Kick-off: four-wheeled lunar rover test bed

A space agency's mobility laboratory wants a rover to develop traction control on its indoor sand field. It is a ground test machine, with all four wheels driven and steered independently. We build one, to order, this year. It is a premium product: good measurements and quick changes matter more than price.

Driving
- 10 kg of instruments on board.
- 0.4 m/s on the level; a 15° slope of dry sand.
- Turn on the spot and travel sideways; straight to sideways within 4 s.
- 80 N m peak at any wheel. A wheel's heading must hold against 160 N m.
- All four wheels stay on the ground with two diagonal wheels on 250 mm mounds.
- Unequal front and rear wheel loads on one side: up to 300 N m about mid-length.
- 300 mm clear under the body, 140 mm under anything else between the wheels.

Measuring
- All forces and moments at each wheel, recorded on board.
- The hall's cameras track 19 mm marker balls. Its radio links use 2.4 GHz and 920 MHz.

Power and safety
- 48 V on board, able to give 1,000 W; 3 h of mixed driving per charge.
- Emergency stop to ISO 13850, on the machine and by radio. It cuts drive power and holds the wheels. Afterwards one person must be able to free a trapped hand or push the rover away.
- At least 25 mm between a turning wheel and the frame.

Size and surroundings
- With wheels straight, at most 2.1 m wide, 1.9 m long and 1.0 m high, for the hall's gate.
- At most 160 kg without instruments; lifted by a hoist.
- Fine dry sand and dust, 5 to 35 °C.
- The force measurement at a wheel must be exchangeable without setting the steering zero again.

We are a small machining and sheet-metal shop. One rover can't pay for moulds or dies, and our deburring tumbler takes pieces up to 300 mm long.

---

**What the sand asks**

I start with weight. My working value is 120 kg, but adding up the pieces gives about 138 kg. With 10 kg of instruments that is 726 N of ground force a side. I calculate with 700 N, 350 N a wheel, and leave the last 4% to the margins.

For the slope I use the brief's limit, 170 kg loaded. That is 1,668 N, so 15° asks 432 N. Rolling in sand, at an assumed 0.15 of the load, asks another 242 N. Four wheels of 456 mm at 45 N m push with 4 × 45 / 0.228 = 789 N, against 674 N. So 45 N m continuous is enough, with 80 N m as the peak.

A special metal wheel would be closer to flight, but it would be a development of its own. I buy a 10-inch aluminium wheel with a 155/65-10 tyre mounted. At 0.5 bar, 350 N needs only about 7,000 mm² of contact.

**Keeping four wheels loaded**

A rigid frame on diagonal mounds would lift a wheel and spoil the traction data. Springs would keep contact, but the wheel loads would change with the ground. I choose two unsprung rockers, coupled so that they swing oppositely. With a 1,260 mm wheelbase, ±15° takes 1,260 × sin 15° = 326 mm between front and rear.

The coupling could be a bar with links across the box, but it would sweep over the lid or the panel, with its joints in the sand. I put gears in a closed belly instead: a 36-tooth side gear on each shaft and two 18-tooth pinions that mesh with each other. Three meshes give the reversal at 1:1. At 300 N m the tooth force is 300 / 0.045 = 6.7 kN. On 28 mm of face at module 2.5 that is about 310 MPa at the pinion's root, so the gears are case-hardened 16MnCr5.

If one wheel loses the ground while the wheels are straight, the other carries 700 N at 630 mm, or 440 N m. At the end of travel a lever on the shaft meets a polyurethane buffer 72 mm out, with 6.1 kN; the buffer is rated 7 kN. Bars on the floor pass this to the bulkheads.

The wheels stand far outside the pivots. After deducting the rocker's own weight, about 220 N m a side bends the belly. Floor and lower webs are 110 mm apart, so the webs share 2 kN, 1 kN each. They and two stays form a truss with the floor, and the belly skin is only a cover.

Each beam is a 70 × 50 × 3 mm tube of 6063. With all of a side's load on one wheel, 370 mm outboard, it is twisted by 259 N m. An open channel of that size would see about 500 MPa; the closed tube sees 14 MPa between its holes. Bending just outside the centre plate is 700 × 0.46 / 13.4 cm³ = 24 MPa. The 30 mm cable hole underneath has yet to be calculated.

**The corner**

Steering through the middle of the tyre would need the least torque. But the steering gear and force sensor would then stand above a 456 mm tyre, with a fork reaching down. I put the steering axis 260 mm inboard of the tyre, which keeps the beam low. The price is that steering bears 260/228 = 1.14 times the wheel's torque: 51 N m at the continuous rating and 91 N m at the peak.

The wheel has a 150 W motor, a 6.6:1 head and an 80:1 strain wave set: 0.135 × 528 × 0.63 = 45 N m. The set, size 25, is rated 44 N m, where the slope asks 38, and takes 96 N m repeatedly. The steering has a 60 W motor and 800:1: 0.13 × 800 × 0.58 = 60 N m, with 100 N m peak. Its size 32 set takes 213 N m. The spring brakes hold 0.2 × 528 = 106 N m at the wheel and 0.2 × 800 = 160 N m at the steering.

A crossed roller bearing, 60 × 90 × 13, carries the steering's tilting load. The axle runs in a preloaded 7205 pair, with a 61813 behind the flexspline to keep it straight. Lip seals, O-rings and sealant under the motor flanges close both gears.

The force sensor sits between steering and knuckle. With 700 N on one wheel and half of that sideways, it sees 700 × 0.26 + 350 × 0.354 = 306 N m; it is rated 500 N m. Its screws go in from below, so the steering gear stays shut when it comes off.

The tyre's crown stands 35 mm above the beam's underside, so it can't swing freely inward. I allow 65° that way and 90° past the beam's end. Turning on the spot needs 46° and sideways travel 90°, both in the free direction. Hard stops follow 3° later.

**Building just one**

Nothing justifies tooling. Plates, brackets and knuckles are milled from 6061, round housings are turned, and the box is laser-cut 5052 on drilled angles. I bolt rather than weld: welding would soften the tempered aluminium and pull the bearing bores out of line. Keyed hubs are 7075. The four cable guides have an awkward saddle and no great load, so they are printed in nylon. Panels, beams and pivot plates are too long for the tumbler and get a 0.3 mm chamfer in their milling program. Rails, posts, beam doublers and the battery tray must be deburred by hand.

**Power, stop and cables**

A 48 V, 20 Ah pack feeds a 40 A fuse, two contactors in series and eight servo drives. A converter supplies the 24 V logic. The panel button and the radio receiver each break both channels of a safety relay, which drops contactors and brakes while the logger stays on. A held toggle at the rear, or a held button on either side wall, can then lift the brakes with the drives dead.

Four sleeved looms leave the box through each side wall and run inside the beam. At each corner one hangs in a free loop to the knuckle, tied at the beam's end and clipped at the other.

**Assembly and service**

The pivot halves come together round pinions and stays, and the floor goes on top. Skin, electronics and walls follow, then beams, corners, wheels and lid. In each wheel drive and each steering unit the motor goes in last on its own flange, after the flexspline is in mesh. Four M6 free a knuckle, six M5 its sensor plate and six more the sensor.

**Check against the brief**

- Width, length, height: met; 1,875 × 1,716 × 898 mm with wheels straight. Set sideways, the rover is about 1,935 mm long.
- Mass: 120 kg working value, 138 kg by the pieces; inside 160 kg, to be weighed.
- Hoist: met with vertical slings; four M8 eye bolts at the beam ends carry 148 × 9.81 / 4 = 363 N each, where the standard allows about 785 N. Under a single hook that takes a lifting frame with its slings 980 × 1,260 mm apart, which I buy, rated for at least 170 kg, and supply with the rover; the parts list still lacks it.
- Instruments: missed; the floor carries 10 kg, but where the instruments find room beside the electronics has to be worked out with the laboratory, and with that the places of their threaded holes.
- Speed: met, 0.48 m/s. Steering: met, 90° in 3 s at 30°/s.
- Slope: met for torque; the tyres' grip is to be tested.
- 80 N m at a wheel: met by gear and steering brake; the motor needs a peak of 80 / (528 × 0.63) = 0.24 N m, which its order must name. 160 N m on the heading: met only with the brake set, and with no reserve; the supplier must guarantee its 0.2 N m as a minimum.
- 300 N m on a rocker: not shown; where the pinions meet, their flanks see about 1,490 MPa, close to the 1,500 MPa that case-hardened steel endures, so the gears must be calculated to ISO 6336. Mounds: met with wheels straight, 326 mm; with both wheels of a side turned 65° inward it is only 204 mm. The controller must therefore never turn such a pair further in than 30°, a limit not in the model yet: 2 × (630 − 260 × sin 30°) × sin 15° = 259 mm. This gives up curves between 600 + 630 / tan 65° = 894 and 600 + 630 / tan 30° = 1,691 mm radius, which the brief doesn't ask for.
- Clearance: met, 375 mm under the belly's screws and 160 mm under the knuckles.
- Wheel forces: met within the sensor's rating; its accuracy at 350 N, 7% of its 5 kN, must be worked out, with the pull of the loom that bypasses it. Markers: met, 11 balls of 19 mm. Radio: two aerials a band; the order must name the modems' bands.
- 1,000 W: met, 21 A through a 40 A fuse.
- 3 h: to be tested. 960 Wh allows 320 W on average; logic and brakes take up to 106 W, leaving about 200 W for driving. Level sand alone takes 0.15 × 1,452 × 0.4 / 0.63 = 138 W at the motor shafts, the slope 2.7 times that; the pack must be sized to the laboratory's mix.
- Stop and release: circuit provided; conformity to ISO 13850 is to be tested, and so is whether one person can push the rover against the friction of its gears. Sand alone asks 0.15 × 1,452 = 218 N; the gears' back-driving torque must be added, and may call for a clutch. The toggle at the rear panel is 1.3 m from the beams' front ends, hardly within reach from a front wheel, so each side wall has a held button too, midway between its wheels and 0.75 m from the beam's ends, for the free hand of someone trapped.
- Gap from tyre to beam: met, over 30 mm at the stop.
- Dust and temperature: to be tested. The vents' G4 mat lets fine dust pass and must be finer.
- Sensor exchange: met, the steering gear isn't opened.
- Cost: not costed.

The main weak spot is the steering offset. A rock hit at full speed may put more than 160 N m on the steering, and then the brake may slip. The strain wave ratings must be confirmed with the supplier before ordering.

The rocker's end stop is the second. Wheels set sideways stand 890 mm from the pivot. If one then loses the ground at the end of travel, the buffer gets 700 × 0.89 / 0.072 = 8.7 kN, above its 7 kN. That takes a height difference of 1,780 × sin 15° = 461 mm between the wheels, well beyond the 250 mm mounds. It stays open all the same: buffers and bar screws must be made to bear 8.7 kN. Until then the operating instructions forbid such steps.

**Missing for the instruments**

The model that follows has neither a place nor fixing points for the instruments. That holds up the rover's release.

design.py (build123d, millimetres) builds the pieces and their assembly, and ends with product, the parts list, where each made piece names the folder of its shop programs. Its other words: bodies: what moves as one, the first standing still; joins: how the copies of a body hold; joints: a tree, each at 0 in the pose drawn; stops: copies that meet at the end of a range; couples: gears, screws, belts and cables; rolls: how it runs on the floor; cables: drawn only; order: each copy with the way it comes from, and how far; show: about six seconds of the product at work; along: threaded on before the wire is fixed; carries: the load of its use; yearly: how many are made in a year; spec: the ratings, loads, sizes and flows of such a product; drives: what moves each axis; tools: tool points with their payload. Part 1 of 4:

FILE: design.py
"""Four-wheeled lunar rover test bed: a box on two differential rockers, with four steered and driven wheels.

x runs to the right, y forward, z up. The switch panel is the rear.
"""

import functools
import math

from build123d import *


# ---------------------------------------------------------------- layout
TYRE_D, TYRE_W = 456, 155
AXLE_Z = TYRE_D / 2
STEER_X, STEER_Y = 600, 630  # the steering axes
WHEEL_OUT = 260  # steering axis to the middle of the tyre
BEAM_X, PIVOT_Z = 490, 456
BOX_W, BOX_L, BOX_H, BOX_Z = 740, 960, 320, 506
ROCKER_SWING, STEER_OUT, STEER_IN, OVERRUN = 15, 90, 65, 3  # the steering's stops lie just past the controller's limits, and leave over 30 between tyre and beam, for a finger
SIDES = (-1, 1)
CORNERS = {"rear left": (-1, -1), "front left": (-1, 1), "rear right": (1, -1), "front right": (1, 1)}

SLIP, FINE, TIGHT, LEAD_IN = 0.04, 0.01, 0.005, 0.5  # a pilot's play (H7/g6); that of one up to 30 across (H6/h5); a bearing seat J7; the chamfer of a milled seat
CLOSE, PRESS, BEARING_PRESS = 0.02, 0.02, 0.01  # the play in a keyed hub, or of a circular spline (H6/h6); a dowel's interference; a shaft's in a bearing (k5)
EDGE_BREAK = 0.3  # the chamfer on cut edges that a hand meets
CLEAR = {3: 3.4, 4: 4.5, 5: 5.5, 6: 6.6, 8: 9}
PITCH = {3: 0.5, 4: 0.7, 5: 0.8, 6: 1, 8: 1.25}
CORE = {3: 2.5, 4: 3.3, 5: 4.2, 6: 5, 8: 6.8}
COUNTERBORE = {4: 8, 5: 10, 6: 11}
LOW, HIGH = (Align.CENTER, Align.CENTER, Align.MIN), (Align.CENTER, Align.CENTER, Align.MAX)


def circle_of(count, pcd, first=0):
    """Evenly spaced points on a pitch circle."""
    return [(pcd / 2 * math.cos(a), pcd / 2 * math.sin(a)) for a in (math.radians(first + 360 * k / count) for k in range(count))]


def four(x, y):
    return [(i * x, j * y) for i in SIDES for j in SIDES]


def both(*values):
    return sorted({s * v for v in values for s in SIDES})


# ---------------------------------------------------------------- box
SHEET, FLOOR_T = 2, 4
DECK_Z, LID_Z = BOX_Z + FLOOR_T, BOX_Z + BOX_H - SHEET
INNER_W, INNER_L, WALL_H = BOX_W - 2 * SHEET, BOX_L - 2 * SHEET, LID_Z - DECK_Z
ANGLE_LEG, ANGLE_T, GAUGE = 25, 4, 14  # the frame's angle and its line of holes
LONG_RAIL, CROSS_RAIL = INNER_L - 2 * ANGLE_LEG - 1, INNER_W - 2 * ANGLE_LEG - 1
LONG_WALL_AT, CROSS_WALL_AT, POST_AT = both(0, 150, 300, 428, 445), both(0, 158, 318, 335), both(0, 129)
LONG_DECK_AT, CROSS_DECK_AT = both(225, 410), both(0, 300)
BEARER_Y = both(160)  # cross rails that stiffen the lid
BATTEN, BATTEN_GAUGE, BATTEN_AT = (20, 3, WALL_H - 2 * ANGLE_LEG - 2), 11, both(0, 124)  # angles behind the side walls, under the bearers
RAIL_V = WALL_H / 2 - GAUGE
# The frame's upper angles, and the side walls' posts and battens, are screwed to the walls on the bench; the other screws go in once the wall stands.
SIDE_BENCH = [(u, RAIL_V) for u in LONG_WALL_AT] + [(s * (INNER_L / 2 - GAUGE), v) for v in POST_AT for s in SIDES] + [(u, v) for u in BEARER_Y for v in BATTEN_AT]
END_BENCH = [(u, RAIL_V) for u in CROSS_WALL_AT]
SIDE_SCREWS = SIDE_BENCH + [(u, -RAIL_V) for u in LONG_WALL_AT]
END_SCREWS = END_BENCH + [(u, -RAIL_V) for u in CROSS_WALL_AT] + [(s * (INNER_W / 2 - GAUGE), v) for v in POST_AT for s in SIDES]
DECK_SCREWS = [(s * (INNER_W / 2 - GAUGE), y) for y in LONG_DECK_AT for s in SIDES] + [(x, s * (INNER_L / 2 - GAUGE)) for x in CROSS_DECK_AT for s in SIDES]
BEARER_SCREWS = [(x, y) for y in BEARER_Y for x in CROSS_DECK_AT]
LID_PIN = (150, INNER_L / 2 - GAUGE)  # in the front rail: the lid, with its markers, fits one way round only
LID_MARKERS = [(-330, 440), (330, 440), (-330, 0), (330, 0), (0, 0), (-158, -110), (0, -450)]
LID_BASES = [(-240, -455), (240, -455), (90, 195), (330, 195)]

# On the walls: along the wall, and up from its middle.
HARNESS_AT, LOOM_D, LOOM_AT = (0, -87), 20, 11  # each corner has two sleeved looms; the four of a side lie in a square
WALL_GLAND, WALL_GLAND_PITCH, WALL_GLAND_L, WALL_GROMMET = 63, 1.5, 28, (56, 4, 30)  # M63, with its cap inside the box; the rubber insert: across, from, to
HARNESS_HOLE = WALL_GLAND + 0.5
RELEASE_AT = (0, 60)  # a held button over each gland lifts the brakes after a stop, within reach from both wheels of its side
RADIO_AT, RADIO_PITCH = (-332, 88), 72
AMPLIFIER_AT, AMPLIFIER_PITCH = (328, 13), 84
WALL_UNIT_SCREWS = [(u + s * pitch / 2, v) for (u, v), pitch in ((RADIO_AT, RADIO_PITCH), (AMPLIFIER_AT, AMPLIFIER_PITCH)) for s in SIDES]
FAN_AT, FAN_HOLE = (-240, -19), 62
FAN_SCREWS = [(FAN_AT[0] + u, FAN_AT[1] + v) for u, v in circle_of(2, 70)]
PANEL_HOLE, TOGGLE_HOLE, AERIAL_HOLE, LEAD_HOLE = 22.3, 12.2, 6.5, 16  # 22.3: IEC 60947-5-1
WHITE_AERIALS, DARK_AERIALS = [(-312, 77), (-215, 77)], [(215, 77), (312, 77)]
STOP_AT, AMBER_AT, GREEN_AT, LEAD_AT = (-77, 104), (-124, 23), (124, 23), (-6, 111)
DATA_SOCKETS, POWER_SOCKETS, TOGGLES = [(-262, 3), (-262, -73), (262, -73)], [(-124, -73), (124, -73)], [(-68, -75), (68, -75)]
RECEIVER_AT, RECEIVER, RECEIVER_LEAD = (68, 111), (90, 50, 26), 4
RECEIVER_SCREWS = [(RECEIVER_AT[0] + s * 30, RECEIVER_AT[1]) for s in SIDES]
PANEL_PARTS = [STOP_AT, AMBER_AT, GREEN_AT, *DATA_SOCKETS, *POWER_SOCKETS]

# ---------------------------------------------------------------- belly and differential
BELLY_W, BELLY_H, BELLY_FOOT, BELLY_SLOPE, BELLY_FLANGE, BEND_R = 688, 129, 160, 60, 22, 3
BELLY_Z = BOX_Z - BELLY_H
BELLY_TOP = BELLY_FOOT / 2 + (BELLY_H - SHEET) / math.tan(math.radians(BELLY_SLOPE))  # where the slope meets the flange, outside
END_T, BULKHEAD_T, BULKHEAD_X = 18, 17, 66
END_X = BELLY_W / 2 - END_T
PLATE_TOP, PLATE_FOOT = BOX_Z - PIVOT_Z, BELLY_Z + SHEET - PIVOT_Z  # from the pivot's axis
GASKET_W, GASKET_T, GASKET_ROOM = 15, 3, 2  # foam between the end plates and the slopes shuts the sand out of the differential's grease


def slope_at(v, inside):
    """The point at height v over the pivot that lies so far inside the belly's sloping skin."""
    a = math.radians(BELLY_SLOPE)
    return BELLY_FOOT / 2 + (v + PIVOT_Z - BELLY_Z) / math.tan(a) - (SHEET + inside) / math.sin(a), v


END_EDGE = [slope_at(v, GASKET_ROOM) for v in (PLATE_FOOT, PLATE_TOP)]
END_OUTLINE = [(-u, v) for u, v in END_EDGE[::-1]] + END_EDGE
BULKHEAD_OUTLINE = [(-108, PLATE_TOP), (-62, PLATE_FOOT), (62, PLATE_FOOT), (108, PLATE_TOP)]
END_POCKETS = [[(s * u, v) for u, v in ((60, 26), (60, -56), (78, -56), (122, 26))] for s in SIDES]
END_POCKET_DEPTH, POCKET_R, PLATE_R = 14, 8, 0.5
STOP_Y, STOP_BAR = 72, (240, 25, 25)  # the bars on the floor that carry the buffers' 6.1 kN to the bulkheads
END_TOP_AT, BULKHEAD_TOP_AT, PLATE_FOOT_AT, PLATE_TAP = both(45, 120), both(30, STOP_Y), both(16, 48), 12
PLATE_SCREWS = [(s * x, y) for s in SIDES for x, ys in ((END_X + END_T / 2, END_TOP_AT), (BULKHEAD_X + BULKHEAD_T / 2, BULKHEAD_TOP_AT)) for y in ys]
# A dowel in each plate lines the four up on the floor. The left bulkhead's stands in a round hole; the others run in slots across the rover, which take up
# the lengths of webs and stays. Four M6 a plate, at 9 kN each, hold 5.4 kN along the slots, where the truss asks 2.1
END_DOWEL_AT, BULKHEAD_DOWEL_AT, PLATE_DOWEL = 82, 50, 11
PLATE_DOWELS = [(s * x, s * y) for s in SIDES for x, y in ((END_X + END_T / 2, END_DOWEL_AT), (BULKHEAD_X + BULKHEAD_T / 2, -BULKHEAD_DOWEL_AT))]  # a bulkhead faces inboard
FLOOR_DOWEL_HOLE = PLATE_DOWELS[1]
FLOOR_DOWEL_SLOTS = [p for p in PLATE_DOWELS if p != FLOOR_DOWEL_HOLE]
STAY_AT, STAY_D, STAY_PILOT, STAY_PILOT_L, STAY_TAP = [(u, -58) for u in both(32)], 20, 12, 6, 16  # stays join the bulkheads, in line and at the pinions' length
STAY_END = BULKHEAD_X + STAY_PILOT_L
STAY_OUT = [(STAY_PILOT - CLOSE, -STAY_END, 0.5), (STAY_PILOT - CLOSE, -BULKHEAD_X), (STAY_D, -BULKHEAD_X, 0.5), (STAY_D, BULKHEAD_X, 0.5), (STAY_PILOT - CLOSE, BULKHEAD_X), (STAY_PILOT - CLOSE, STAY_END, 0.5)]
BAR_SCREWS = [p for p in PLATE_SCREWS if abs(p[1]) == STOP_Y]
SKIN_FOOT_SCREWS = [(s * x, y) for s in SIDES for x in (END_X + END_T / 2, BULKHEAD_X + BULKHEAD_T / 2) for y in PLATE_FOOT_AT]
SKIN_FLANGE_SCREWS = [(x, s * (BELLY_TOP + 13)) for x in both(0, 160, 330) for s in SIDES]
STIFFENER_LEG, STIFFENER_L, STIFFENER_LEAN, STIFFENER_UP = 15, 112, 18, 73
STIFFENER_X, RIVET_AT, RIVET_GAUGE, RIVET_HOLE = both(130, 290), both(16, 48), 8.5, 3.1
OUTER_BEARING, INNER_BEARING = (40, 68, 15), (35, 62, 14)  # 6008, 6007
PIVOT_FLOAT = 0.5  # the 6007 stands short of its shoulder: the shaft's end play takes up the lengths of webs, shaft and lever
BULKHEAD_SEAT = (*INNER_BEARING[:2], INNER_BEARING[2] + PIVOT_FLOAT)
MODULE, GEAR_Z, PINION_Z, BACKLASH = 2.5, 36, 18, 0.15
SUPPORT_WASHER = (35, 45, 2.5)  # DIN 988, behind the magnetic ring and on both sides of the gear's bearing
GEAR_X, GEAR_W, HUB_D = 25, 28, 56
GEAR_HUB = BULKHEAD_X - SUPPORT_WASHER[2] - GEAR_X - GEAR_W
# The pair of pinions is dipped by a quarter of a gear tooth, so that both rockers lie level with like gears and keys.
CENTRES, SPREAD, DIP = MODULE * (GEAR_Z + PINION_Z) / 2, math.degrees(math.asin(PINION_Z / (GEAR_Z + PINION_Z))), 90 / GEAR_Z
PINION_ANGLES = [s * SPREAD - DIP for s in SIDES]
PINION_AT = [circle_of(1, 2 * CENTRES, a)[0] for a in PINION_ANGLES]
BUSH_SEATS = [(s * y, z) for y, z in PINION_AT for s in SIDES]
JOURNAL_D, BUSH_D, BUSH_FLANGE = 16, 22, 3
PINION_FROM, PINION_TO, PINION_END = -15, BULKHEAD_X - BUSH_FLANGE - 0.3, BULKHEAD_X + BULKHEAD_T
PIVOT_KEY = (10, 8, 5, 3.3)  # DIN 6885: wide, high, deep in the shaft, deep in the hub
SEAT_D, SHAFT_BORE, NUT_D, NUT_PITCH, NUT_T = 35, 20, 30, 1.5, 10  # the pivot shaft
ROCKER_RING_D, RING_T, READ_GAP = 60, 7, 0.3  # the absolute angle sensors
HEAD_BLADE, HEAD_FLANGE, HEAD_PLUG, HEAD_SCREWS, HEAD_TAP = (16, 5), (32, 9, 4), 6, circle_of(2, 24), 7  # two screws hold the flat head square to the ring
HEAD_SLOT, HEAD_REACH = tuple(size + 0.4 for size in HEAD_BLADE), DECK_Z - PIVOT_Z - ROCKER_RING_D / 2 - READ_GAP
HEAD_OUT, RING_X = HEAD_FLANGE[2] + HEAD_PLUG, GEAR_X - SUPPORT_WASHER[2] - RING_T
WASHERS_AT = [RING_X + RING_T, BULKHEAD_X - SUPPORT_WASHER[2], BULKHEAD_X + INNER_BEARING[2], BULKHEAD_X + INNER_BEARING[2] + SUPPORT_WASHER[2]]
LEVER_X, LEVER_T, LEVER_L, LEVER_R, LEVER_ARM = WASHERS_AT[-1] + SUPPORT_WASHER[2], 36, 48, 30, 94
LEVER_TIP = (LEVER_R - LEVER_ARM * math.sin(math.radians(ROCKER_SWING))) / math.cos(math.radians(ROCKER_SWING))
LEVER_RIDGE = LEVER_R / math.cos(math.radians(ROCKER_SWING))
LEVER_OUTLINE = [(-LEVER_ARM, -LEVER_TIP, 3), (0, -LEVER_RIDGE, LEVER_R), (LEVER_ARM, -LEVER_TIP, 3), (LEVER_ARM, LEVER_TIP, 3), (0, LEVER_RIDGE, LEVER_R), (-LEVER_ARM, LEVER_TIP, 3)]
BUFFER_D, BUFFER_H = 40, PLATE_TOP - LEVER_R  # 440 N m press it with 5.3 MPa, and by an eighth
BUFFERS = four(LEVER_X + LEVER_T / 2, STOP_Y)
ROCKER_HEADS = [(s * (RING_X + RING_T / 2), 0) for s in SIDES]
# Two webs a side hang the bulkhead's foot from the end plate, passing under the stop lever. With the floor in compression and the stays in tension
# they make the truss that bears the wheels' 222 N m a side, at 1.1 kN a web; the skin is only a cover
TRUSS_Y, TRUSS_T, TRUSS_X, TRUSS_CHORD, TRUSS_POST = both(50), 12, BULKHEAD_X + BULKHEAD_T, 12, 24
TRUSS_LOW, TRUSS_HIGH, TRUSS_DOWEL_AT, TRUSS_NECK = STAY_AT[0][1], 22, -44, -LEVER_R - 6  # heights of its screws, its dowels and its neck
TRUSS_GRIP, TRUSS_TAP, PIN, PIN_IN, PIN_ROOM = 11.5, 15.5, (6, 14), 8, 7  # the dowel of webs and knuckles, pressed in so far, and the depth of its mate's hole
TRUSS_OUTLINE = [(TRUSS_X, TRUSS_LOW - TRUSS_CHORD, PLATE_R), (END_X, TRUSS_LOW - TRUSS_CHORD, PLATE_R), (END_X, TRUSS_HIGH + TRUSS_CHORD, PLATE_R),
                 (END_X - 18, TRUSS_HIGH + TRUSS_CHORD, 12), (LEVER_X + LEVER_T + 4.5, TRUSS_NECK, 20), (TRUSS_X, TRUSS_NECK, PLATE_R)]
TRUSS_WINDOW = [(TRUSS_X + TRUSS_POST, TRUSS_LOW), (END_X - TRUSS_POST, TRUSS_LOW), (END_X - TRUSS_POST, TRUSS_HIGH - 3)]
TRUSS_FOOT_SCREWS, TRUSS_END_SCREWS = [(u, TRUSS_LOW) for u in TRUSS_Y], [(u, v) for u in TRUSS_Y for v in (TRUSS_LOW, TRUSS_HIGH)]
TRUSS_DOWELS, TRUSS_ENDS = [(u, TRUSS_DOWEL_AT) for u in TRUSS_Y], [(TRUSS_X, -1, [TRUSS_LOW]), (END_X, 1, [TRUSS_LOW, TRUSS_HIGH])]

# ---------------------------------------------------------------- rockers
BEAM_W, BEAM_H, BEAM_WALL, BEAM_R, BEAM_L = 50, 70, 3, 0.5, 1380
PIVOT_PLATE = (340, 60, 14)
HUB_FLANGE_D, HUB_FLANGE_T, HUB_BOSS_D, HUB_L, HUB_PILOT, HUB_PILOT_L = 92, 12, 54, 49, 60, 2
PIVOT_PLATE_X = BEAM_X - BEAM_W / 2 - PIVOT_PLATE[2]
HUB_END = PIVOT_PLATE_X + HUB_PILOT_L
HUB_X = HUB_END - HUB_L
# Six M8 at 16 kN hold 550 N m between hub and plate. The pilot centres the hub; two dowels in radial slots clock it and back the screws up
HUB_SCREWS, HUB_DOWELS, HUB_DOWEL = circle_of(6, 76, 30), circle_of(2, 76), (8, 20)
ACCESS_AT, ACCESS_D, BEAM_DOWEL_AT = both(74, 148), 25, both(111)
DOUBLER = (*PIVOT_PLATE[:2], 6)  # inside the beam
# Sleeves bring the beam's screws out to the access holes: they lengthen the grip, and the harness passes over and under them
SLEEVE_L, SLEEVE_GRIP = BEAM_W - BEAM_WALL - DOUBLER[2], 28
BEAM_SLEEVE_OUT = [(16, 0, 0.3), (16, SLEEVE_GRIP - 2), (ACCESS_D - 0.2, SLEEVE_GRIP - 2, 1), (ACCESS_D - 0.2, SLEEVE_L, 0.3)]
BEAM_SLEEVE_IN = [(CLEAR[8], 0), (CLEAR[8], SLEEVE_GRIP), (20, SLEEVE_GRIP), (20, SLEEVE_L, 0.5)]
DOWEL_ROOM = 6.5
HARNESS_SLOT, DROP_AT, DROP_D = (84, 46), 500, 30
# The insert lies against the tube's outer wall and roof; epoxy fills the play that the extruded bore needs. The bolts bear on the insert itself
INSERT_PLAY, INSERT_R, INSERT_EDGE, WASHER = 1.2, 3, 1, (8.4, 16, 1.6)  # the washer: ISO 7089
INSERT = (BEAM_W - 2 * BEAM_WALL - INSERT_PLAY, 104, BEAM_H - 2 * BEAM_WALL - INSERT_PLAY)
INSERT_BORE, INSERT_PORT, BEAM_PORT, WASHER_ROOM = 30, 28, 32, 17
INSERT_BACK, INSERT_FRONT, INSERT_TOP = (INSERT_PLAY - INSERT[0]) / 2, BEAM_W / 2 - BEAM_WALL, BEAM_H / 2 - BEAM_WALL
CORNER_BOLTS, CORNER_DOWELS = four(38, 22), [(-18, -22), (18, -22)]  # along the beam, and up from its middle
# Of each pair of dowels, one stands in a round hole of the beam and the other in a slot along it
INNER_DOWEL_HOLE, INNER_DOWEL_SLOT = [(y, 0) for y in BEAM_DOWEL_AT]
OUTER_DOWEL_HOLES, OUTER_DOWEL_SLOTS = [[(y + u, v) for y in both(STEER_Y)] for u, v in CORNER_DOWELS]
GUIDE_T, GUIDE_SLOT = BEAM_L / 2 - STEER_Y - INSERT[1] / 2, (44, 30)
LOOM_DOWN, TIE_D, TIE_W, TIE_AT, SADDLE_W, SADDLE_L = 4, 29, 4.8, 4, 16, 12  # the knuckle's loom is tied down on the guide's saddle
TIE_DOWN = LOOM_DOWN + (TIE_D - LOOM_D) / 2
KEYSEATS = [(GEAR_X + 1.5, 36), (LEVER_X + 1.5, 45), (HUB_X + 2, 45)]  # start and length: 300 N m at the gear, 440 at lever and hub
SHAFT_FROM, SHAFT_TO = RING_X - NUT_T - 2, HUB_END + NUT_T + 1
SHAFT_SEAT_FROM, SHAFT_SEAT_TO, SHAFT_SHOULDER = RING_X + 0.5, HUB_END - 0.5, LEVER_X + LEVER_L
SHAFT_SEAT_D, SHAFT_BEARING_D = SEAT_D - CLOSE, OUTER_BEARING[0] + BEARING_PRESS
RELIEF_D, RELIEF_W, COLLAR_D = 27.6, 3, 46
PIVOT_SHAFT_OUT = [
    (NUT_D, SHAFT_FROM, 1.2), (NUT_D, SHAFT_SEAT_FROM), (SHAFT_SEAT_D, SHAFT_SEAT_FROM, 0.5), (SHAFT_SEAT_D, SHAFT_SHOULDER), (39, SHAFT_SHOULDER, 0.3),
    (39, END_X), (SHAFT_BEARING_D, END_X + 2), (SHAFT_BEARING_D, BELLY_W / 2), (COLLAR_D, BELLY_W / 2, 0.5), (COLLAR_D, HUB_X, 0.5), (SHAFT_SEAT_D, HUB_X),
    (SHAFT_SEAT_D, SHAFT_SEAT_TO, 0.5), (NUT_D, SHAFT_SEAT_TO), (NUT_D, SHAFT_TO, 1.2)]
ROCKER_HUB_OUT = [(HUB_BOSS_D, 0, 1), (HUB_BOSS_D, HUB_L - HUB_PILOT_L - HUB_FLANGE_T), (HUB_FLANGE_D, HUB_L - HUB_PILOT_L - HUB_FLANGE_T, 1),
                  (HUB_FLANGE_D, HUB_L - HUB_PILOT_L, 0.5), (HUB_PILOT - SLIP, HUB_L - HUB_PILOT_L), (HUB_PILOT - SLIP, HUB_L, 0.5)]
ROCKER_HUB_IN = [(SEAT_D, 0, 0.8), (SEAT_D, HUB_L, 0.5)]

# ---------------------------------------------------------------- the reductions
# Measured from the gearhead's face toward the output. The housing that holds the output's bearings centres on the circular spline itself,
# and every dowel beside a pilot runs in a radial slot: no piece is located twice, and none is matched to its mate.
MOTOR_D, MOTOR_PILOT, MOTOR_SHAFT, SHAFT_FLAT, MOTOR_SCREWS = 36, 22, 8, 3, circle_of(4, 28, 45)
WAVE_RATIO, STEER_HEAD, DRIVE_HEAD, FLEX_BOSS_T = 80, 10, 6.6, 3
# The wheels' set, size 25: 44 N m rated, 96 repeated peak, 179 momentary.
WAVE_ROOM_D, WAVE_ROOM, SPLINE_SEAT, PILOT_SEAT, WEB_T = 64, 8, 12, 15, 23
SPLINE_D, SPLINE_T, SPLINE_SCREWS = 85, 7, circle_of(6, 76)
FLEX_D, FLEX_END, FLEX_BOSS_D, FLEX_BORE, FLEX_SCREWS = 63.6, 29, 40, 20, circle_of(9, 30)
WAVE_FROM, WAVE_TO = 9, SPLINE_SEAT + SPLINE_T
# The steering's set, size 32: 83 N m rated, 213 repeated peak, 398 momentary. Its brake slips at 276 N m at the most.
# Eleven M6 of class 12.9 at 12.5 kN hold the flexspline with 420 N m; twelve M4 at 5.5 kN hold the circular spline with 490 on each face.
STEER_ROOM_D, STEER_ROOM, STEER_SPLINE_SEAT = 84, 7, 8
STEER_PLAY = 0.06  # of the two pilots in the bracket (H7/f6): they place only the motor, whose Oldham coupling takes it up
STEER_SPLINE_D, STEER_SPLINE_T, STEER_SCREWS, STEER_DOWEL = 110, 9, circle_of(12, 100, 15), (50, 0)
STEER_FLEX_D, STEER_FLEX_END, STEER_BOSS_D, STEER_FLEX_BORE, STEER_FLEX_SCREWS = 82, 30, 52, 30, circle_of(11, 41)
STEER_WAVE_FROM, STEER_WAVE_TO = 5, STEER_SPLINE_SEAT + STEER_SPLINE_T
# The motor comes last, on a flange of its own: its wave generator passes through the web and is turned into the meshed splines.
FLANGE_D, FLANGE_T, FLANGE_SCREWS = 88, 4, circle_of(6, 76, 30)
MOTOR_FLANGE_OUT = [(FLANGE_D, -FLANGE_T, 0.5), (FLANGE_D, 0, 0.3), (WAVE_ROOM_D - SLIP, 0), (WAVE_ROOM_D - SLIP, WAVE_ROOM, 0.5)]
MOTOR_FLANGE_IN = [(MOTOR_D + 1, -FLANGE_T, 0.5), (MOTOR_D + 1, 0), (MOTOR_PILOT, 0, 0.3), (MOTOR_PILOT, WAVE_ROOM, 0.3)]
STEER_FLANGE_D, STEER_FLANGE_SCREWS, DISH_D, DISH_AT = 102, circle_of(6, 93, 30), 72, 4  # the heads of the gearhead's screws lie in the dish
STEER_FLANGE_OUT = [(STEER_FLANGE_D, -FLANGE_T, 0.5), (STEER_FLANGE_D, 0, 0.3), (STEER_ROOM_D - STEER_PLAY, 0), (STEER_ROOM_D - STEER_PLAY, STEER_ROOM, 0.5)]
STEER_FLANGE_IN = [*MOTOR_FLANGE_IN[:3], (MOTOR_PILOT, DISH_AT), (DISH_D, DISH_AT), (DISH_D, STEER_ROOM, 0.3)]
STEER_MOTOR_L, DRIVE_MOTOR_L = (66, 56, 17, 14), (28, 61, 17, 13)  # gearhead, motor, brake, encoder
PLUG_TOP, PLUG_FROM_END, PLUG_UP, CORD, GLAND = 24, 6.5, 18, 1.5, 1.15
DOWEL_D, DOWEL_L, DOWEL_HOLE, SLOT_PLAY, SPLINE_DOWEL_L = 4, 10, 6, 1, 20
FLEX_TAP, STEER_FLEX_TAP, STEER_TAP, HOUSING_TAP, KNUCKLE_TAP, CAP_TAP, WHEEL_TAP, BRACKET_TAP, BRACKET_DOWEL = 12, 15, 9.5, 12, 16.5, 10, 13, 18, 10  # depths

# ---------------------------------------------------------------- steering; heights from the underside of the bracket
BRACKET_Z = PIVOT_Z - BEAM_H / 2
BRACKET_BACK, BRACKET_TIP, BRACKET_W, BRACKET_TIP_H = BEAM_X + BEAM_W / 2 - STEER_X, 62, 120, 27
BRACKET_POCKET, BRACKET_CLIP = (BRACKET_BACK + 16, BRACKET_TIP - 5, BRACKET_W / 2 - 6), (-48, 12)  # a clip holds the steering's loom; both sides are tapped for it
# The circular spline lies in the housing's rim, clamped between housing and bracket; the housing's flange stays just clear
STEER_FACE, STEER_PILOT, FLANGE_GAP, STEER_FLANGE_T = 24, 114, 0.3, 16
SPLINE_TOP, SPLINE_FOOT, FLEX_FOOT = STEER_FACE - STEER_SPLINE_SEAT, STEER_FACE - STEER_WAVE_TO, STEER_FACE - STEER_FLEX_END
STEER_LIP, STEER_CORD, STEER_GROOVE = SPLINE_FOOT + 3, 2, (STEER_PILOT - 3, 2, 4.7)  # the O-ring's groove: across, from, to
BRACKET_SEATS = [(STEER_PILOT, STEER_LIP + 0.5), (STEER_SPLINE_D + 0.5, SPLINE_TOP), (STEER_ROOM_D, STEER_FACE)]  # across, deep
# A crossed roller bearing of the RB6013's sizes. A cap clamps its outer ring, and a nut, tightened to 150 N m, its inner ring
ROLLER, ROLLER_SHOULDERS, STEER_NUT_T, STEER_NUT_PITCH, HUB_RELIEF = (60, 90, 13), (68, 82), 5.5, 1, (58.4, 2)
ROLLER_TOP = FLEX_FOOT - STEER_NUT_T
ROLLER_Z = ROLLER_TOP - ROLLER[2]
STEER_SEAL, STEER_FOOT, STEER_BODY_D, STEER_CAP_SCREWS, CAP_SINK = (70, 78, 5), -31, 108, circle_of(8, 98, 22.5), 4.5
STEER_CAP_TOP = ROLLER_Z + 2
HOUSING_FOOT = STEER_CAP_TOP + 0.2
# The magnetic ring is glued on the nut, and carries no torque
STEER_RING, STEER_REACH, READ_Z, NUT_HOLES, NUT_HOLE = (74, 80, 4), 17, -7.5, circle_of(4, 67), (4, 3.5)
HEAD_FLAT, STEER_RING_Z = STEER_RING[1] / 2 + READ_GAP + STEER_REACH, FLEX_FOOT - STEER_RING[2]
STEER_NUT_OUT = [(ROLLER_SHOULDERS[0], ROLLER_TOP), (ROLLER_SHOULDERS[0], ROLLER_TOP + 0.5), (STEER_RING[0] + 2, ROLLER_TOP + 0.5), (STEER_RING[0] + 2, STEER_RING_Z),
                 (STEER_RING[0] - SLIP, STEER_RING_Z), (STEER_RING[0] - SLIP, FLEX_FOOT, 0.3)]
STEER_NUT_IN = [(ROLLER[0], ROLLER_TOP), (ROLLER[0], FLEX_FOOT)]
# A hardened pin in the hub's rim runs between two lugs under the cap. The hub has a hole for left-hand and one for right-hand corners
STOP_PIN, STOP_PIN_FROM, STOP_PIN_ANGLE, LUG_BORE, LUG_W, LUG_FOOT = (6, 20), 33.5, (STEER_OUT - STEER_IN) / 2, 96, 18, STEER_FOOT - 10
LUG_ANGLE = math.radians(90 - (STEER_OUT + STEER_IN) / 2 - OVERRUN)
LUG_FROM = STOP_PIN[0] / 2 / math.cos(LUG_ANGLE) - LUG_BORE / 2 * math.tan(LUG_ANGLE)
STEER_HOUSING_OUT = [(STEER_BODY_D, HOUSING_FOOT, 0.3), (STEER_BODY_D, -STEER_FLANGE_T), (BRACKET_W, -STEER_FLANGE_T, 0.5), (BRACKET_W, -FLANGE_GAP, 0.5),
                     (STEER_PILOT - STEER_PLAY, -FLANGE_GAP), (STEER_PILOT - STEER_PLAY, STEER_LIP, 0.5)]
STEER_HOUSING_IN = [(ROLLER[1], HOUSING_FOOT, 0.5), (ROLLER[1], ROLLER_TOP), (ROLLER_SHOULDERS[1], ROLLER_TOP), (ROLLER_SHOULDERS[1], READ_Z), (STEER_FLEX_D + 4, READ_Z),
                    (STEER_FLEX_D + 4, SPLINE_FOOT, 0.3), (STEER_SPLINE_D, SPLINE_FOOT), (STEER_SPLINE_D, STEER_LIP, 0.3)]
STEER_CAP_OUT = [(STEER_BODY_D, LUG_FOOT, 0.5), (STEER_BODY_D, STEER_CAP_TOP, 0.3)]
STEER_CAP_IN = [(LUG_BORE, LUG_FOOT, 0.5), (LUG_BORE, STEER_FOOT), (STEER_SEAL[0] + 2, STEER_FOOT), (STEER_SEAL[0] + 2, STEER_FOOT + 1), (STEER_SEAL[1], STEER_FOOT + 1),
                (STEER_SEAL[1], ROLLER_Z - 0.5, 0.5), (ROLLER_SHOULDERS[1], ROLLER_Z - 0.5), (ROLLER_SHOULDERS[1], ROLLER_Z), (ROLLER[1] + SLIP, ROLLER_Z), (ROLLER[1] + SLIP, STEER_CAP_TOP, 0.3)]
# The sensor's screws all go in from below, the lower six through a plate that is screwed to the knuckle from outside. Four screws free the knuckle,
# six the plate and six the sensor; the steering gear stays shut and keeps its zero
SENSOR_D, SENSOR_TOP, SENSOR_FOOT, SENSOR_PILOTS, SENSOR_SINK, SENSOR_TAP = 94, -43, -91, (40, 56), 33, 13
SENSOR_UPPER, SENSOR_LOWER, SENSOR_DOWEL, SENSOR_PLATE_DOWELS = circle_of(6, 80), circle_of(6, 80, 30), 32, circle_of(2, 80, 15)
SENSOR_PLATE_T, SENSOR_PLATE_SCREWS, SENSOR_PLATE_PINS, SINK = 12, four(36, 59), [(12, y) for y in both(59)], {5: 5.5, 6: 6.5}
HUB_DECK, HUB_HOLLOW = STEER_FOOT - 1, (24, 34)
STOP_PIN_Z = (HUB_DECK + SENSOR_TOP) / 2
STEER_HUB_OUT = [(SENSOR_PILOTS[0] - SLIP, SENSOR_TOP - 2, 0.5), (SENSOR_PILOTS[0] - SLIP, SENSOR_TOP), (SENSOR_D, SENSOR_TOP, 0.5), (SENSOR_D, HUB_DECK, 0.5),
                 (STEER_SEAL[0], HUB_DECK), (STEER_SEAL[0], ROLLER_Z, 1), (ROLLER[0] + BEARING_PRESS, ROLLER_Z), (ROLLER[0] + BEARING_PRESS, ROLLER_TOP - 1), (ROLLER[0], ROLLER_TOP),
                 (ROLLER[0], FLEX_FOOT, 0.7), (STEER_FLEX_BORE - FINE, FLEX_FOOT), (STEER_FLEX_BORE - FINE, FLEX_FOOT + 2.5, 0.5)]

# ---------------------------------------------------------------- wheel drive; stations outboard from the steering axis
KNUCKLE_R, KNUCKLE_TOP = 68, BRACKET_Z + SENSOR_FOOT - SENSOR_PLATE_T - AXLE_Z
KNUCKLE_FACE, KNUCKLE_BACK, KNUCKLE_HEEL, KNUCKLE_LAND, KNUCKLE_BORE = 48, -46, -10, 2, 114
KNUCKLE_WELL, KNUCKLE_WELL_SIDES = (68, 100, 28), (18, 39)  # a pocket under the sensor plate, deeper along both sides
# Two clips hold the loom on the knuckle's side toward the beam's end; both sides are tapped, so that one knuckle serves all corners.
CLIP_X, CLIP_SCREW_Z, CLIP_OFF, CLIP_W, CLIP_T, CLIP_TAP = -10, (77, 45), 19, 15, 2, 12
DRIVE_FACE = KNUCKLE_FACE - WEB_T
DRIVE_SEAT, DRIVE_PILOT, DRIVE_SCREWS, DRIVE_DOWEL = DRIVE_FACE + PILOT_SEAT, 124, circle_of(6, 102, 30), (51, 0)
DRIVE_PLAY = 0.2  # the housing's spigot only leads it in, and holds the O-ring
KNUCKLE_SEATS = [(DRIVE_PILOT, WEB_T - PILOT_SEAT), (SPLINE_D, WEB_T - SPLINE_SEAT), (WAVE_ROOM_D, WEB_T)]  # across, deep
# A 61813 right behind the flexspline holds the axle's end against the wheel's tilt. It lies in the circular spline's bore, a light fit that can creep along it
SUPPORT_BEARING, SUPPORT_AT, SUPPORT_FLOAT, SUPPORT_SHOULDER = (65, SPLINE_D, 10), DRIVE_FACE + FLEX_END + 2, 1, 69
SUPPORT_TO = SUPPORT_AT + SUPPORT_BEARING[2]
AXLE_BEARING, BEARING_AT, SPACER_L = (25, 52, 15), 153, 24  # a matched pair of 7205, back to back: equal spacers pass on the preload that is ground into it
CAP_AT = BEARING_AT + 2 * AXLE_BEARING[2] + SPACER_L
NECK_D, NECK_END, CAP_SCREWS = 80, CAP_AT + 4, circle_of(4, 68, 45)
CAP_GAP, CAP_CORD, CAP_GLAND_D, CAP_GLAND = 0.4, 2, 57.5, 1.2  # the gap lets the cap clamp the narrowest bearings
DRIVE_HOUSING_OUT = [(DRIVE_PILOT - 4, DRIVE_SEAT), (DRIVE_PILOT - 4, DRIVE_SEAT + GLAND), (DRIVE_PILOT - DRIVE_PLAY, DRIVE_SEAT + GLAND, 0.3), (DRIVE_PILOT - DRIVE_PLAY, KNUCKLE_FACE + FLANGE_GAP),
                     (134, KNUCKLE_FACE + FLANGE_GAP, 0.5), (134, 60, 1), (122, 60), (122, 98, 2), (106, 98), (106, 148), (NECK_D, 176), (NECK_D, NECK_END, 0.5)]
CAVITY_D, CAVITY_TO = 81, BEARING_AT - 7
RECESSES = [(112, SUPPORT_TO + SUPPORT_FLOAT + 3, 92), (98, 92, CAVITY_TO)]  # they thin the wall behind the support bearing: diameter, from, to
DRIVE_HOUSING_IN = [(SPLINE_D, DRIVE_SEAT, 0.5), (SPLINE_D, SUPPORT_AT - 1), (SPLINE_D - TIGHT, SUPPORT_AT), (SPLINE_D - TIGHT, SUPPORT_TO + SUPPORT_FLOAT), (CAVITY_D, SUPPORT_TO + SUPPORT_FLOAT),
                    (CAVITY_D, CAVITY_TO), (45, BEARING_AT - 4), (45, BEARING_AT), (AXLE_BEARING[1], BEARING_AT),
                    (AXLE_BEARING[1], NECK_END - CAP_GLAND, 0.4), (CAP_GLAND_D, NECK_END - CAP_GLAND), (CAP_GLAND_D, NECK_END)]
AXLE_SEAL, SEAL_AT, CAP_T, HUB_AT, HUB_TO = (35, 47, 7), CAP_AT + 8, 8, CAP_AT + 18, WHEEL_OUT - 1
SEAL_CAP_OUT = [(AXLE_BEARING[1] - SLIP, CAP_AT, 0.5), (AXLE_BEARING[1] - SLIP, NECK_END + CAP_GAP), (NECK_D, NECK_END + CAP_GAP, 0.5), (NECK_D, NECK_END + CAP_T, 0.5), (56, NECK_END + CAP_T), (56, HUB_AT - 1, 0.5)]
SEAL_CAP_IN = [(44, CAP_AT, 0.3), (44, SEAL_AT), (AXLE_SEAL[1], SEAL_AT), (AXLE_SEAL[1], HUB_AT - 1, 0.8)]
AXLE_FROM, AXLE_TO, AXLE_KEY, AXLE_KEYSEAT = DRIVE_FACE + FLEX_END, HUB_TO - 5, (8, 7, 4, 3.3), (HUB_AT + 2, 25)  # key DIN 6885
AXLE_SEAT_D, AXLE_END_D, SUPPORT_SEAT_D = AXLE_BEARING[0] + BEARING_PRESS, AXLE_BEARING[0] - CLOSE, SUPPORT_BEARING[0] + BEARING_PRESS
AXLE_OUT = [(FLEX_BORE - FINE, AXLE_FROM - 2.5, 0.5), (FLEX_BORE - FINE, AXLE_FROM), (SUPPORT_SHOULDER, AXLE_FROM, 0.3), (SUPPORT_SHOULDER, SUPPORT_AT), (SUPPORT_SEAT_D, SUPPORT_AT),
            (SUPPORT_SEAT_D, SUPPORT_TO, 0.5), (FLEX_BOSS_D, SUPPORT_TO), (FLEX_BOSS_D, AXLE_FROM + 16), (30, AXLE_FROM + 21),
            (30, BEARING_AT, 0.3), (AXLE_SEAT_D, BEARING_AT), (AXLE_SEAT_D, CAP_AT), (AXLE_END_D, CAP_AT + 1), (AXLE_END_D, AXLE_TO, 1)]
AXLE_TAP, AXLE_HOLLOW, AXLE_GROOVE = 18, (16, 90), (42, 58, 8)  # the hollow and the ring groove in the flange lighten it
END_WASHER, END_WASHER_AT, END_WASHER_ROOM = (8.4, 30, 5), HUB_TO - 4, 32  # it bridges the hub's bore, and clamps hub and bearings
END_WASHER_TO = END_WASHER_AT + END_WASHER[2]
WHEEL_HUB_OUT = [(NECK_D - SLIP, NECK_END + CAP_T + 1, 0.5), (NECK_D - SLIP, HUB_TO, 1)]
WHEEL_HUB_IN = [(58, NECK_END + CAP_T + 1, 0.5), (58, HUB_AT), (AXLE_BEARING[0], HUB_AT, 0.5), (AXLE_BEARING[0], END_WASHER_AT), (END_WASHER_ROOM, END_WASHER_AT), (END_WASHER_ROOM, HUB_TO, 0.5)]

# ---------------------------------------------------------------- wheel
RIM_T, RIM_PILOT, RIM_BOLTS, WHEEL_SCREWS, VALVE_AT, VALVE_HOLE = 3, 115, circle_of(6, 140, 30), circle_of(6, 58), (-110, 0), 11.5  # 11.5: valve TR412
# A bought one-piece wheel, ETRTO 4.50 x 10: 114.3 between the flanges, 5 degree bead seats of 253.2 with humps, and a drop centre.
RIM_HALF, SEAT_R, FLANGE_R, SHELF_Z, HUMP_Z, RIM_WASHER = 114.3 / 2, 253.2 / 2, 140, 28, 34, (8.4, 20, 2)
SEAT_TOE = SEAT_R - (RIM_HALF - HUMP_Z - 4) * math.tan(math.radians(5))
# Half of its section: radius, height, corner radius.
RIM_SECTION = [((RIM_PILOT + 0.3) / 2, RIM_T, 0.5), (92, RIM_T, 5), (94, SHELF_Z, 7), (121.5, SHELF_Z, 2), (SEAT_R - RIM_T, RIM_HALF + RIM_T, 6), (FLANGE_R - 4, RIM_HALF + RIM_T, 2),
               (FLANGE_R - RIM_T, 65, 1), (FLANGE_R, 65, 1), (FLANGE_R - 1.5, RIM_HALF, 5), (SEAT_R, RIM_HALF, 3), (SEAT_TOE, HUMP_Z + 4, 3), (SEAT_R, HUMP_Z, 5),
               (124, SHELF_Z - RIM_T, 4), (96.5, SHELF_Z - RIM_T, 4), (95, RIM_T, 5)]
DISC_D, DISC_FROM, DISC_TO, DISC_HOLES, DISC_HOLE_D, DISC_SINK = 172, WHEEL_OUT - RIM_T - 12, HUB_TO + 12, circle_of(6, 150), 8, 6.5
DISC_PINHOLES, DISC_PINHOLE_D = circle_of(6, 158, 20) + circle_of(6, 158, 40), 4
HUB_DISC_OUT = [(DISC_D, DISC_FROM, 1), (DISC_D, WHEEL_OUT - RIM_T, 0.5), (RIM_PILOT, WHEEL_OUT - RIM_T), (RIM_PILOT, DISC_TO, 1.5)]
DISC_RECESS_TO = END_WASHER_TO + 1  # the recess clears the axle's end washer
HUB_DISC_IN = [(NECK_D, DISC_FROM, 1), (NECK_D, HUB_TO), (END_WASHER_ROOM, HUB_TO, 0.5), (END_WASHER_ROOM, DISC_RECESS_TO), (16, DISC_RECESS_TO), (16, DISC_TO, 1)]
TREAD_PITCHES, TREAD_DEPTH, RIB_AT, ZIGZAG = 48, 5, (9, 38), 2.5  # the middle rib zigzags; the shoulders' grooves are straight

# ---------------------------------------------------------------- electrics on the floor
BATTERY, TRAY_UP, TRAY_W, TRAY_FOOT, LIP_W, LIP_H = (260, 190, 110), 38, 260, 24, 120, 20
BATTERY_PLAY, PAD, PAD_Y, PAD_ROOM = 1, (30, 30, 4), both(72), 2.7  # foam under the straps, squeezed by a third
TRAY_L, STRAP_W, STRAP_X, STRAP_FOOT, STRAP_H, CLINCH_HOLE = BATTERY[0] - 10, 30, both(85), 22, BATTERY[2] + PAD_ROOM, 5.4
STRAP_IN, LIP_IN = BATTERY[1] / 2 + BATTERY_PLAY, BATTERY[0] / 2 + BATTERY_PLAY
TRAY_SCREWS, STRAP_SCREWS = four(100, TRAY_W / 2 + 15), four(STRAP_X[1], STRAP_IN + SHEET + 14)
EAR, EAR_T, SOCKET = 12, 2, (12, 10, 7)
# Bought cases: length, width, height, number of sockets; and where they stand.
CASES = {"Servo drive": (116, 76, 34, 8), "Controller": (200, 110, 62, 14), "Computer": (150, 120, 52, 6), "Inertial unit": (44, 40, 22, 1), "Converter": (120, 66, 32, 4),
         "Contactor": (66, 54, 58, 3), "Safety relay": (110, 45, 60, 7), "Main fuse": (70, 28, 26, 2), "Shunt regulator": (90, 50, 30, 1), "Radio": (92, 70, 24, 4), "Force amplifier": (104, 70, 28, 4)}
DRIVE_X, WHEEL_DRIVE_Y, STEER_DRIVE_Y = 245, 115, 215
STANDS = {"Servo drive": [(sx * DRIVE_X, sy * y) for y in (WHEEL_DRIVE_Y, STEER_DRIVE_Y) for sx, sy in CORNERS.values()], "Controller": [(-110, 360)], "Computer": [(170, 360)],
          "Inertial unit": [(0, 215)], "Converter": [(225, -345)], "Contactor": [(100, -290), (100, -362)], "Safety relay": [(225, -415)],
          "Main fuse": [(105, -205)], "Shunt regulator": [(-70, -365)]}
CASE_SCREWS = [(x + s * (CASES[name][0] + EAR) / 2, y) for name, spots in STANDS.items() for x, y in spots for s in SIDES]
BOARD_T, BOARD_UP, BOARD_EDGE, BOARD_MID = 2, 10, 5, 28
POWER_BOARD, POWER_BOARD_AT, STOP_BOARD, STOP_BOARD_AT = (180, 110), (-60, -250), (170, 90), (-240, -345)
POWER_PLUGS = {"plus": (74, -12), "minus": (74, -34), "shunt": (-74, -28), **{k: (-70 + 20 * k, 39) for k in range(8)}}
STOP_PLUGS = {name: (-63 + pitch * k, y) for y, pitch, names in (
    (28, 18, ("in", "controller", "computer", "left radio", "right radio", "left amplifier", "right amplifier", "fan")),
    (-28, 25, ("switch", "relay", "button", "receiver", "outputs", "green"))) for k, name in enumerate(names)} | {"release": (30, -5), "left release": (-30, -5), "right release": (0, -5)}
BOARD_HOLES = {size: [(x, y) for x in both(BOARD_MID, size[0] / 2 - BOARD_EDGE) for y in both(size[1] / 2 - BOARD_EDGE)] for size in (POWER_BOARD, STOP_BOARD)}
BOARD_SCREWS = [(at[0] + x, at[1] + y) for size, at in ((POWER_BOARD, POWER_BOARD_AT), (STOP_BOARD, STOP_BOARD_AT)) for x, y in BOARD_HOLES[size]]

VENT_Y, VENT, VENT_FILTER = -420, (44, 6), (240, 54, 5)  # a mat over the vents keeps the sand out while the fan stands
VENTS = [(x, VENT_Y) for x in range(-110, 111, 20)]


# ================================================================ modelling helpers
def broken(profile):
    """A turned outline of (diameter, z) or (diameter, z, chamfer) as points (radius, z)."""
    plain, points = [Vector(p[0] / 2, p[1]) for p in profile], []
    for k, p in enumerate(profile):
        near = (plain[k - 1], plain[(k + 1) % len(plain)])
        points += [plain[k] + (q - plain[k]).normalized() * p[2] for q in near] if len(p) > 2 else [plain[k]]
    return [(p.X, p.Y) for p in points]


def half_section(outside, inside=None):
    """The sketch to revolve about Z; both outlines run toward +z."""
    inside = inside or [(0, outside[0][1]), (0, outside[-1][1])]
    with BuildSketch(Plane.XZ) as sketch:
        Polygon(*broken([*outside, *inside[::-1]]), align=None)
    return sketch.sketch


def sleeve_section(bore, outside, length, edge=0.5, start=0):
    return half_section([(outside, start, edge), (outside, start + length, edge)], [(bore, start, edge), (bore, start + length, edge)])


def groove_section(outside, floor, start, end):
    return half_section([(outside + 1, start), (outside + 1, end)], [(floor, start), (floor, end)])


def level(z):
    return Plane.XY.offset(z)


def underside(z):
    """A face that looks down; x stays, so patterns that are symmetric about x hold."""
    return Plane((0, 0, z), (1, 0, 0), (0, 0, -1))


def drill(face, spots, d, depth):
    """Holes from a face into the piece that is being built."""
    with Locations(face), Locations(*spots):
        Cylinder(d / 2, depth, align=HIGH, mode=Mode.SUBTRACT)


def tap_drill_depth(m, depth):
    return depth + 2 * PITCH[m]


def tap(face, spots, m, depth):
    """Blind metric threads, with the core hole that runs on under them."""
    drill(face, spots, m, depth)
    drill(face, spots, CORE[m], tap_drill_depth(m, depth))


def seat(face, spots, d, depth, edge=LEAD_IN):
    """Bores with a lead-in."""
    drill(face, spots, d, depth)
    with Locations(face), Locations(*spots):
        Cone(d / 2 - 1, d / 2 + edge, edge + 1, align=HIGH, mode=Mode.SUBTRACT)


def outlines(part, axis):
    """The outer edges of a piece's first and last face along that axis."""
    faces = part.faces().sort_by(axis)
    return faces[0].outer_wire().edges() + faces[-1].outer_wire().edges()


def counterbore(face, spots, m, sink, depth):
    drill(face, spots, CLEAR[m], depth)
    drill(face, spots, COUNTERBORE[m], sink)


def dowel_slots(face, spots, d, depth, turn=None):
    """Slots that hold a dowel only across their length; they point away from the face's origin, or lie at that angle."""
    for x, y in spots:
        with BuildSketch(face, mode=Mode.PRIVATE) as slot:
            with Locations((x, y)):
                SlotOverall(d + SLIP + SLOT_PLAY, d + SLIP, rotation=math.degrees(math.atan2(y, x)) if turn is None else turn)
        extrude(slot.sketch, -depth, mode=Mode.SUBTRACT)


def keyway(bore, key, start, length):
    """A hub's keyway toward +x."""
    with Locations((0, 0, start)):
        Box(bore / 2 + key[3], key[0], length, align=(Align.MIN, Align.CENTER, Align.MIN), mode=Mode.SUBTRACT)


def keyseat(d, key, start, length):
    """The sketch of a shaft's keyseat, on its floor, toward +x."""
    with BuildSketch(Plane((d / 2 - key[2], 0, start + length / 2), (0, 0, 1), (1, 0, 0))) as sketch:
        SlotOverall(length, key[0])
    return sketch.sketch


def rounded(points, radius=None, plane=Plane.XY):
    """A polygon with round corners; a point may bring its own radius."""
    with BuildSketch(plane) as sketch:
        with BuildLine():
            FilletPolyline(*[p[:2] for p in points], radius=radius or [p[2] for p in points], close=True)
        make_face()
    return sketch.sketch


def holed(width, height, holes):
    """A flat blank; holes: {diameter: points}."""
    with BuildSketch() as sketch:
        RectangleRounded(width, height, 1)
        for d, spots in holes.items():
            with Locations(*spots):
                Circle(d / 2, mode=Mode.SUBTRACT)
    return sketch.sketch


def folded(line, plane):
    """The section of bent sheet about the line through its middle."""
    with BuildSketch(plane) as sketch:
        with BuildLine():
            FilletPolyline(*line, radius=BEND_R + SHEET / 2)
            offset(amount=SHEET / 2, kind=Kind.INTERSECTION, side=Side.LEFT, closed=True)
        make_face()
        with BuildLine():
            FilletPolyline(*line, radius=BEND_R + SHEET / 2)
            offset(amount=SHEET / 2, kind=Kind.INTERSECTION, side=Side.RIGHT, closed=True)
        make_face()
    return sketch.sketch


def involute(teeth):
    """A spur gear's outline, with a tooth on +x."""
    pitch = MODULE * teeth / 2
    base, tip, root = pitch * math.cos(math.radians(20)), pitch + MODULE, pitch - 1.25 * MODULE
    roll = lambda r: math.tan(math.acos(base / r)) - math.acos(base / r)
    half = lambda r: (math.pi * MODULE / 2 - BACKLASH) / (2 * pitch) + roll(pitch) - roll(max(r, base))
    polar = lambda r, a: (r * math.cos(a), r * math.sin(a))
    radii = [base + (tip - base) * (k / 5) ** 1.5 for k in range(6)]
    with BuildSketch() as sketch:
        with BuildLine():
            for k in range(teeth):
                at, step = 2 * math.pi * k / teeth, 2 * math.pi / teeth
                for s in SIDES:
                    Spline(*[polar(r, at + s * half(r)) for r in radii])
                    Line(polar(root, at + s * half(root)), polar(base, at + s * half(base)))
                ThreePointArc(polar(tip, at - half(tip)), polar(tip, at), polar(tip, at + half(tip)))
                ThreePointArc(polar(root, at + half(root)), polar(root, at + step / 2), polar(root, at + step - half(root)))
        make_face()
    return sketch.sketch


# ================================================================ box
FLOOR_CLEARANCE = {CLEAR[4]: DECK_SCREWS, CLEAR[6]: PLATE_SCREWS, CLEAR[8]: BUFFERS}
FLOOR_THREADS = {3: BOARD_SCREWS + [(x, y) for x, _ in ROCKER_HEADS for y, _ in HEAD_SCREWS], 4: SKIN_FLANGE_SCREWS + TRAY_SCREWS + CASE_SCREWS}
LID_HOLES = {CLEAR[4]: DECK_SCREWS + BEARER_SCREWS + [LID_PIN]}
SIDE_HOLES = {CLEAR[4]: SIDE_SCREWS + WALL_UNIT_SCREWS, HARNESS_HOLE: [HARNESS_AT], PANEL_HOLE: [RELEASE_AT]}
FRONT_HOLES = {CLEAR[4]: END_SCREWS, CLEAR[3]: FAN_SCREWS, FAN_HOLE: [FAN_AT]}
REAR_HOLES = {CLEAR[4]: END_SCREWS + RECEIVER_SCREWS, PANEL_HOLE: PANEL_PARTS, TOGGLE_HOLE: TOGGLES, AERIAL_HOLE: WHITE_AERIALS + DARK_AERIALS, LEAD_HOLE: [LEAD_AT]}


def make_floor():
    with BuildPart() as part:
        extrude(holed(BOX_W, BOX_L, {**FLOOR_CLEARANCE, **FLOOR_THREADS, 6: [FLOOR_DOWEL_HOLE]}), FLOOR_T)
        with BuildSketch():
            with Locations(*VENTS):  # the fan's air leaves here
                SlotOverall(*VENT, rotation=90)
        extrude(amount=FLOOR_T, mode=Mode.SUBTRACT)
        chamfer(outlines(part, Axis.Z) + part.edges(Select.LAST).group_by(Axis.Z)[0], EDGE_BREAK)
        with BuildSketch():
            with Locations(*ROCKER_HEADS):
                SlotOverall(*HEAD_SLOT, rotation=90)
        extrude(amount=FLOOR_T, mode=Mode.SUBTRACT)
        dowel_slots(level(FLOOR_T), FLOOR_DOWEL_SLOTS, 6, FLOOR_T, 0)
    return part.part


def panel(width, height, holes):
    with BuildPart() as part:
        extrude(holed(width, height, holes), SHEET)
        chamfer(outlines(part, Axis.Z), EDGE_BREAK)
    return part.part


def make_lid():
    return panel(BOX_W, BOX_L, LID_HOLES)


def make_side_panel():
    return panel(INNER_L, WALL_H, SIDE_HOLES)


def make_front_panel():
    return panel(INNER_W, WALL_H, FRONT_HOLES)


def make_rear_panel():
    return panel(INNER_W, WALL_H, REAR_HOLES)


def angle(leg, wall, length, d, gauge, in_x_leg, in_y_leg):
    """An angle along z with its heel on the axis, and a row of holes in each leg."""
    with BuildPart() as part:
        with BuildSketch():
            Polygon((0, 0), (leg, 0), (leg, wall), (wall, wall), (wall, leg), (0, leg), align=None)
        extrude(amount=length / 2, both=True)
        drill(Plane.XZ, [(gauge, z) for z in in_x_leg], d, wall)
        if in_y_leg:
            drill(Plane.YZ.offset(wall), [(gauge, z) for z in in_y_leg], d, wall)
    return part.part


def make_long_rail():
    return angle(ANGLE_LEG, ANGLE_T, LONG_RAIL, 4, GAUGE, LONG_DECK_AT, LONG_WALL_AT)


def make_cross_rail():
    with BuildPart() as part:
        add(angle(ANGLE_LEG, ANGLE_T, CROSS_RAIL, 4, GAUGE, CROSS_DECK_AT, CROSS_WALL_AT))
        drill(Plane.XZ, [(GAUGE, LID_PIN[0])], DOWEL_D - PRESS, ANGLE_T)
    return part.part


def make_post():
    return angle(ANGLE_LEG, ANGLE_T, WALL_H, 4, GAUGE, POST_AT, POST_AT)


def make_batten():
    return angle(*BATTEN, 4, BATTEN_GAUGE, BATTEN_AT, [])


# ================================================================ belly
def slope_face(s):
    """The inner face of the belly's front (1) or rear (-1) slope, from the middle of its foot: y up the slope, z inward."""
    a = math.radians(BELLY_SLOPE)
    return Location(Plane((0, s * BELLY_FOOT / 2, 0), (s, 0, 0), (0, -s * math.sin(a), math.cos(a)))) * Pos(0, 0, SHEET)


def stiffener_on_slope(x):
    """The line of a stiffener's rivets on that face; it leans outward toward the foot."""
    return Pos(x, STIFFENER_UP) * Rot(0, 0, math.copysign(STIFFENER_LEAN, x))


SLOPE_RIVETS = [tuple((stiffener_on_slope(x) * Pos(0, v)).position)[:2] for x in STIFFENER_X for v in RIVET_AT]
MITRE = SHEET / 2 * math.tan(math.radians(BELLY_SLOPE / 2))
SKIN_HALF = [(BELLY_FOOT / 2 - MITRE, SHEET / 2), (BELLY_TOP - MITRE, BELLY_H - SHEET / 2), (BELLY_TOP + BELLY_FLANGE, BELLY_H - SHEET / 2)]
TRAY_HALF = [(TRAY_W / 2 - SHEET / 2, TRAY_UP - SHEET / 2), (TRAY_W / 2 - SHEET / 2, SHEET / 2), (TRAY_W / 2 + TRAY_FOOT, SHEET / 2)]
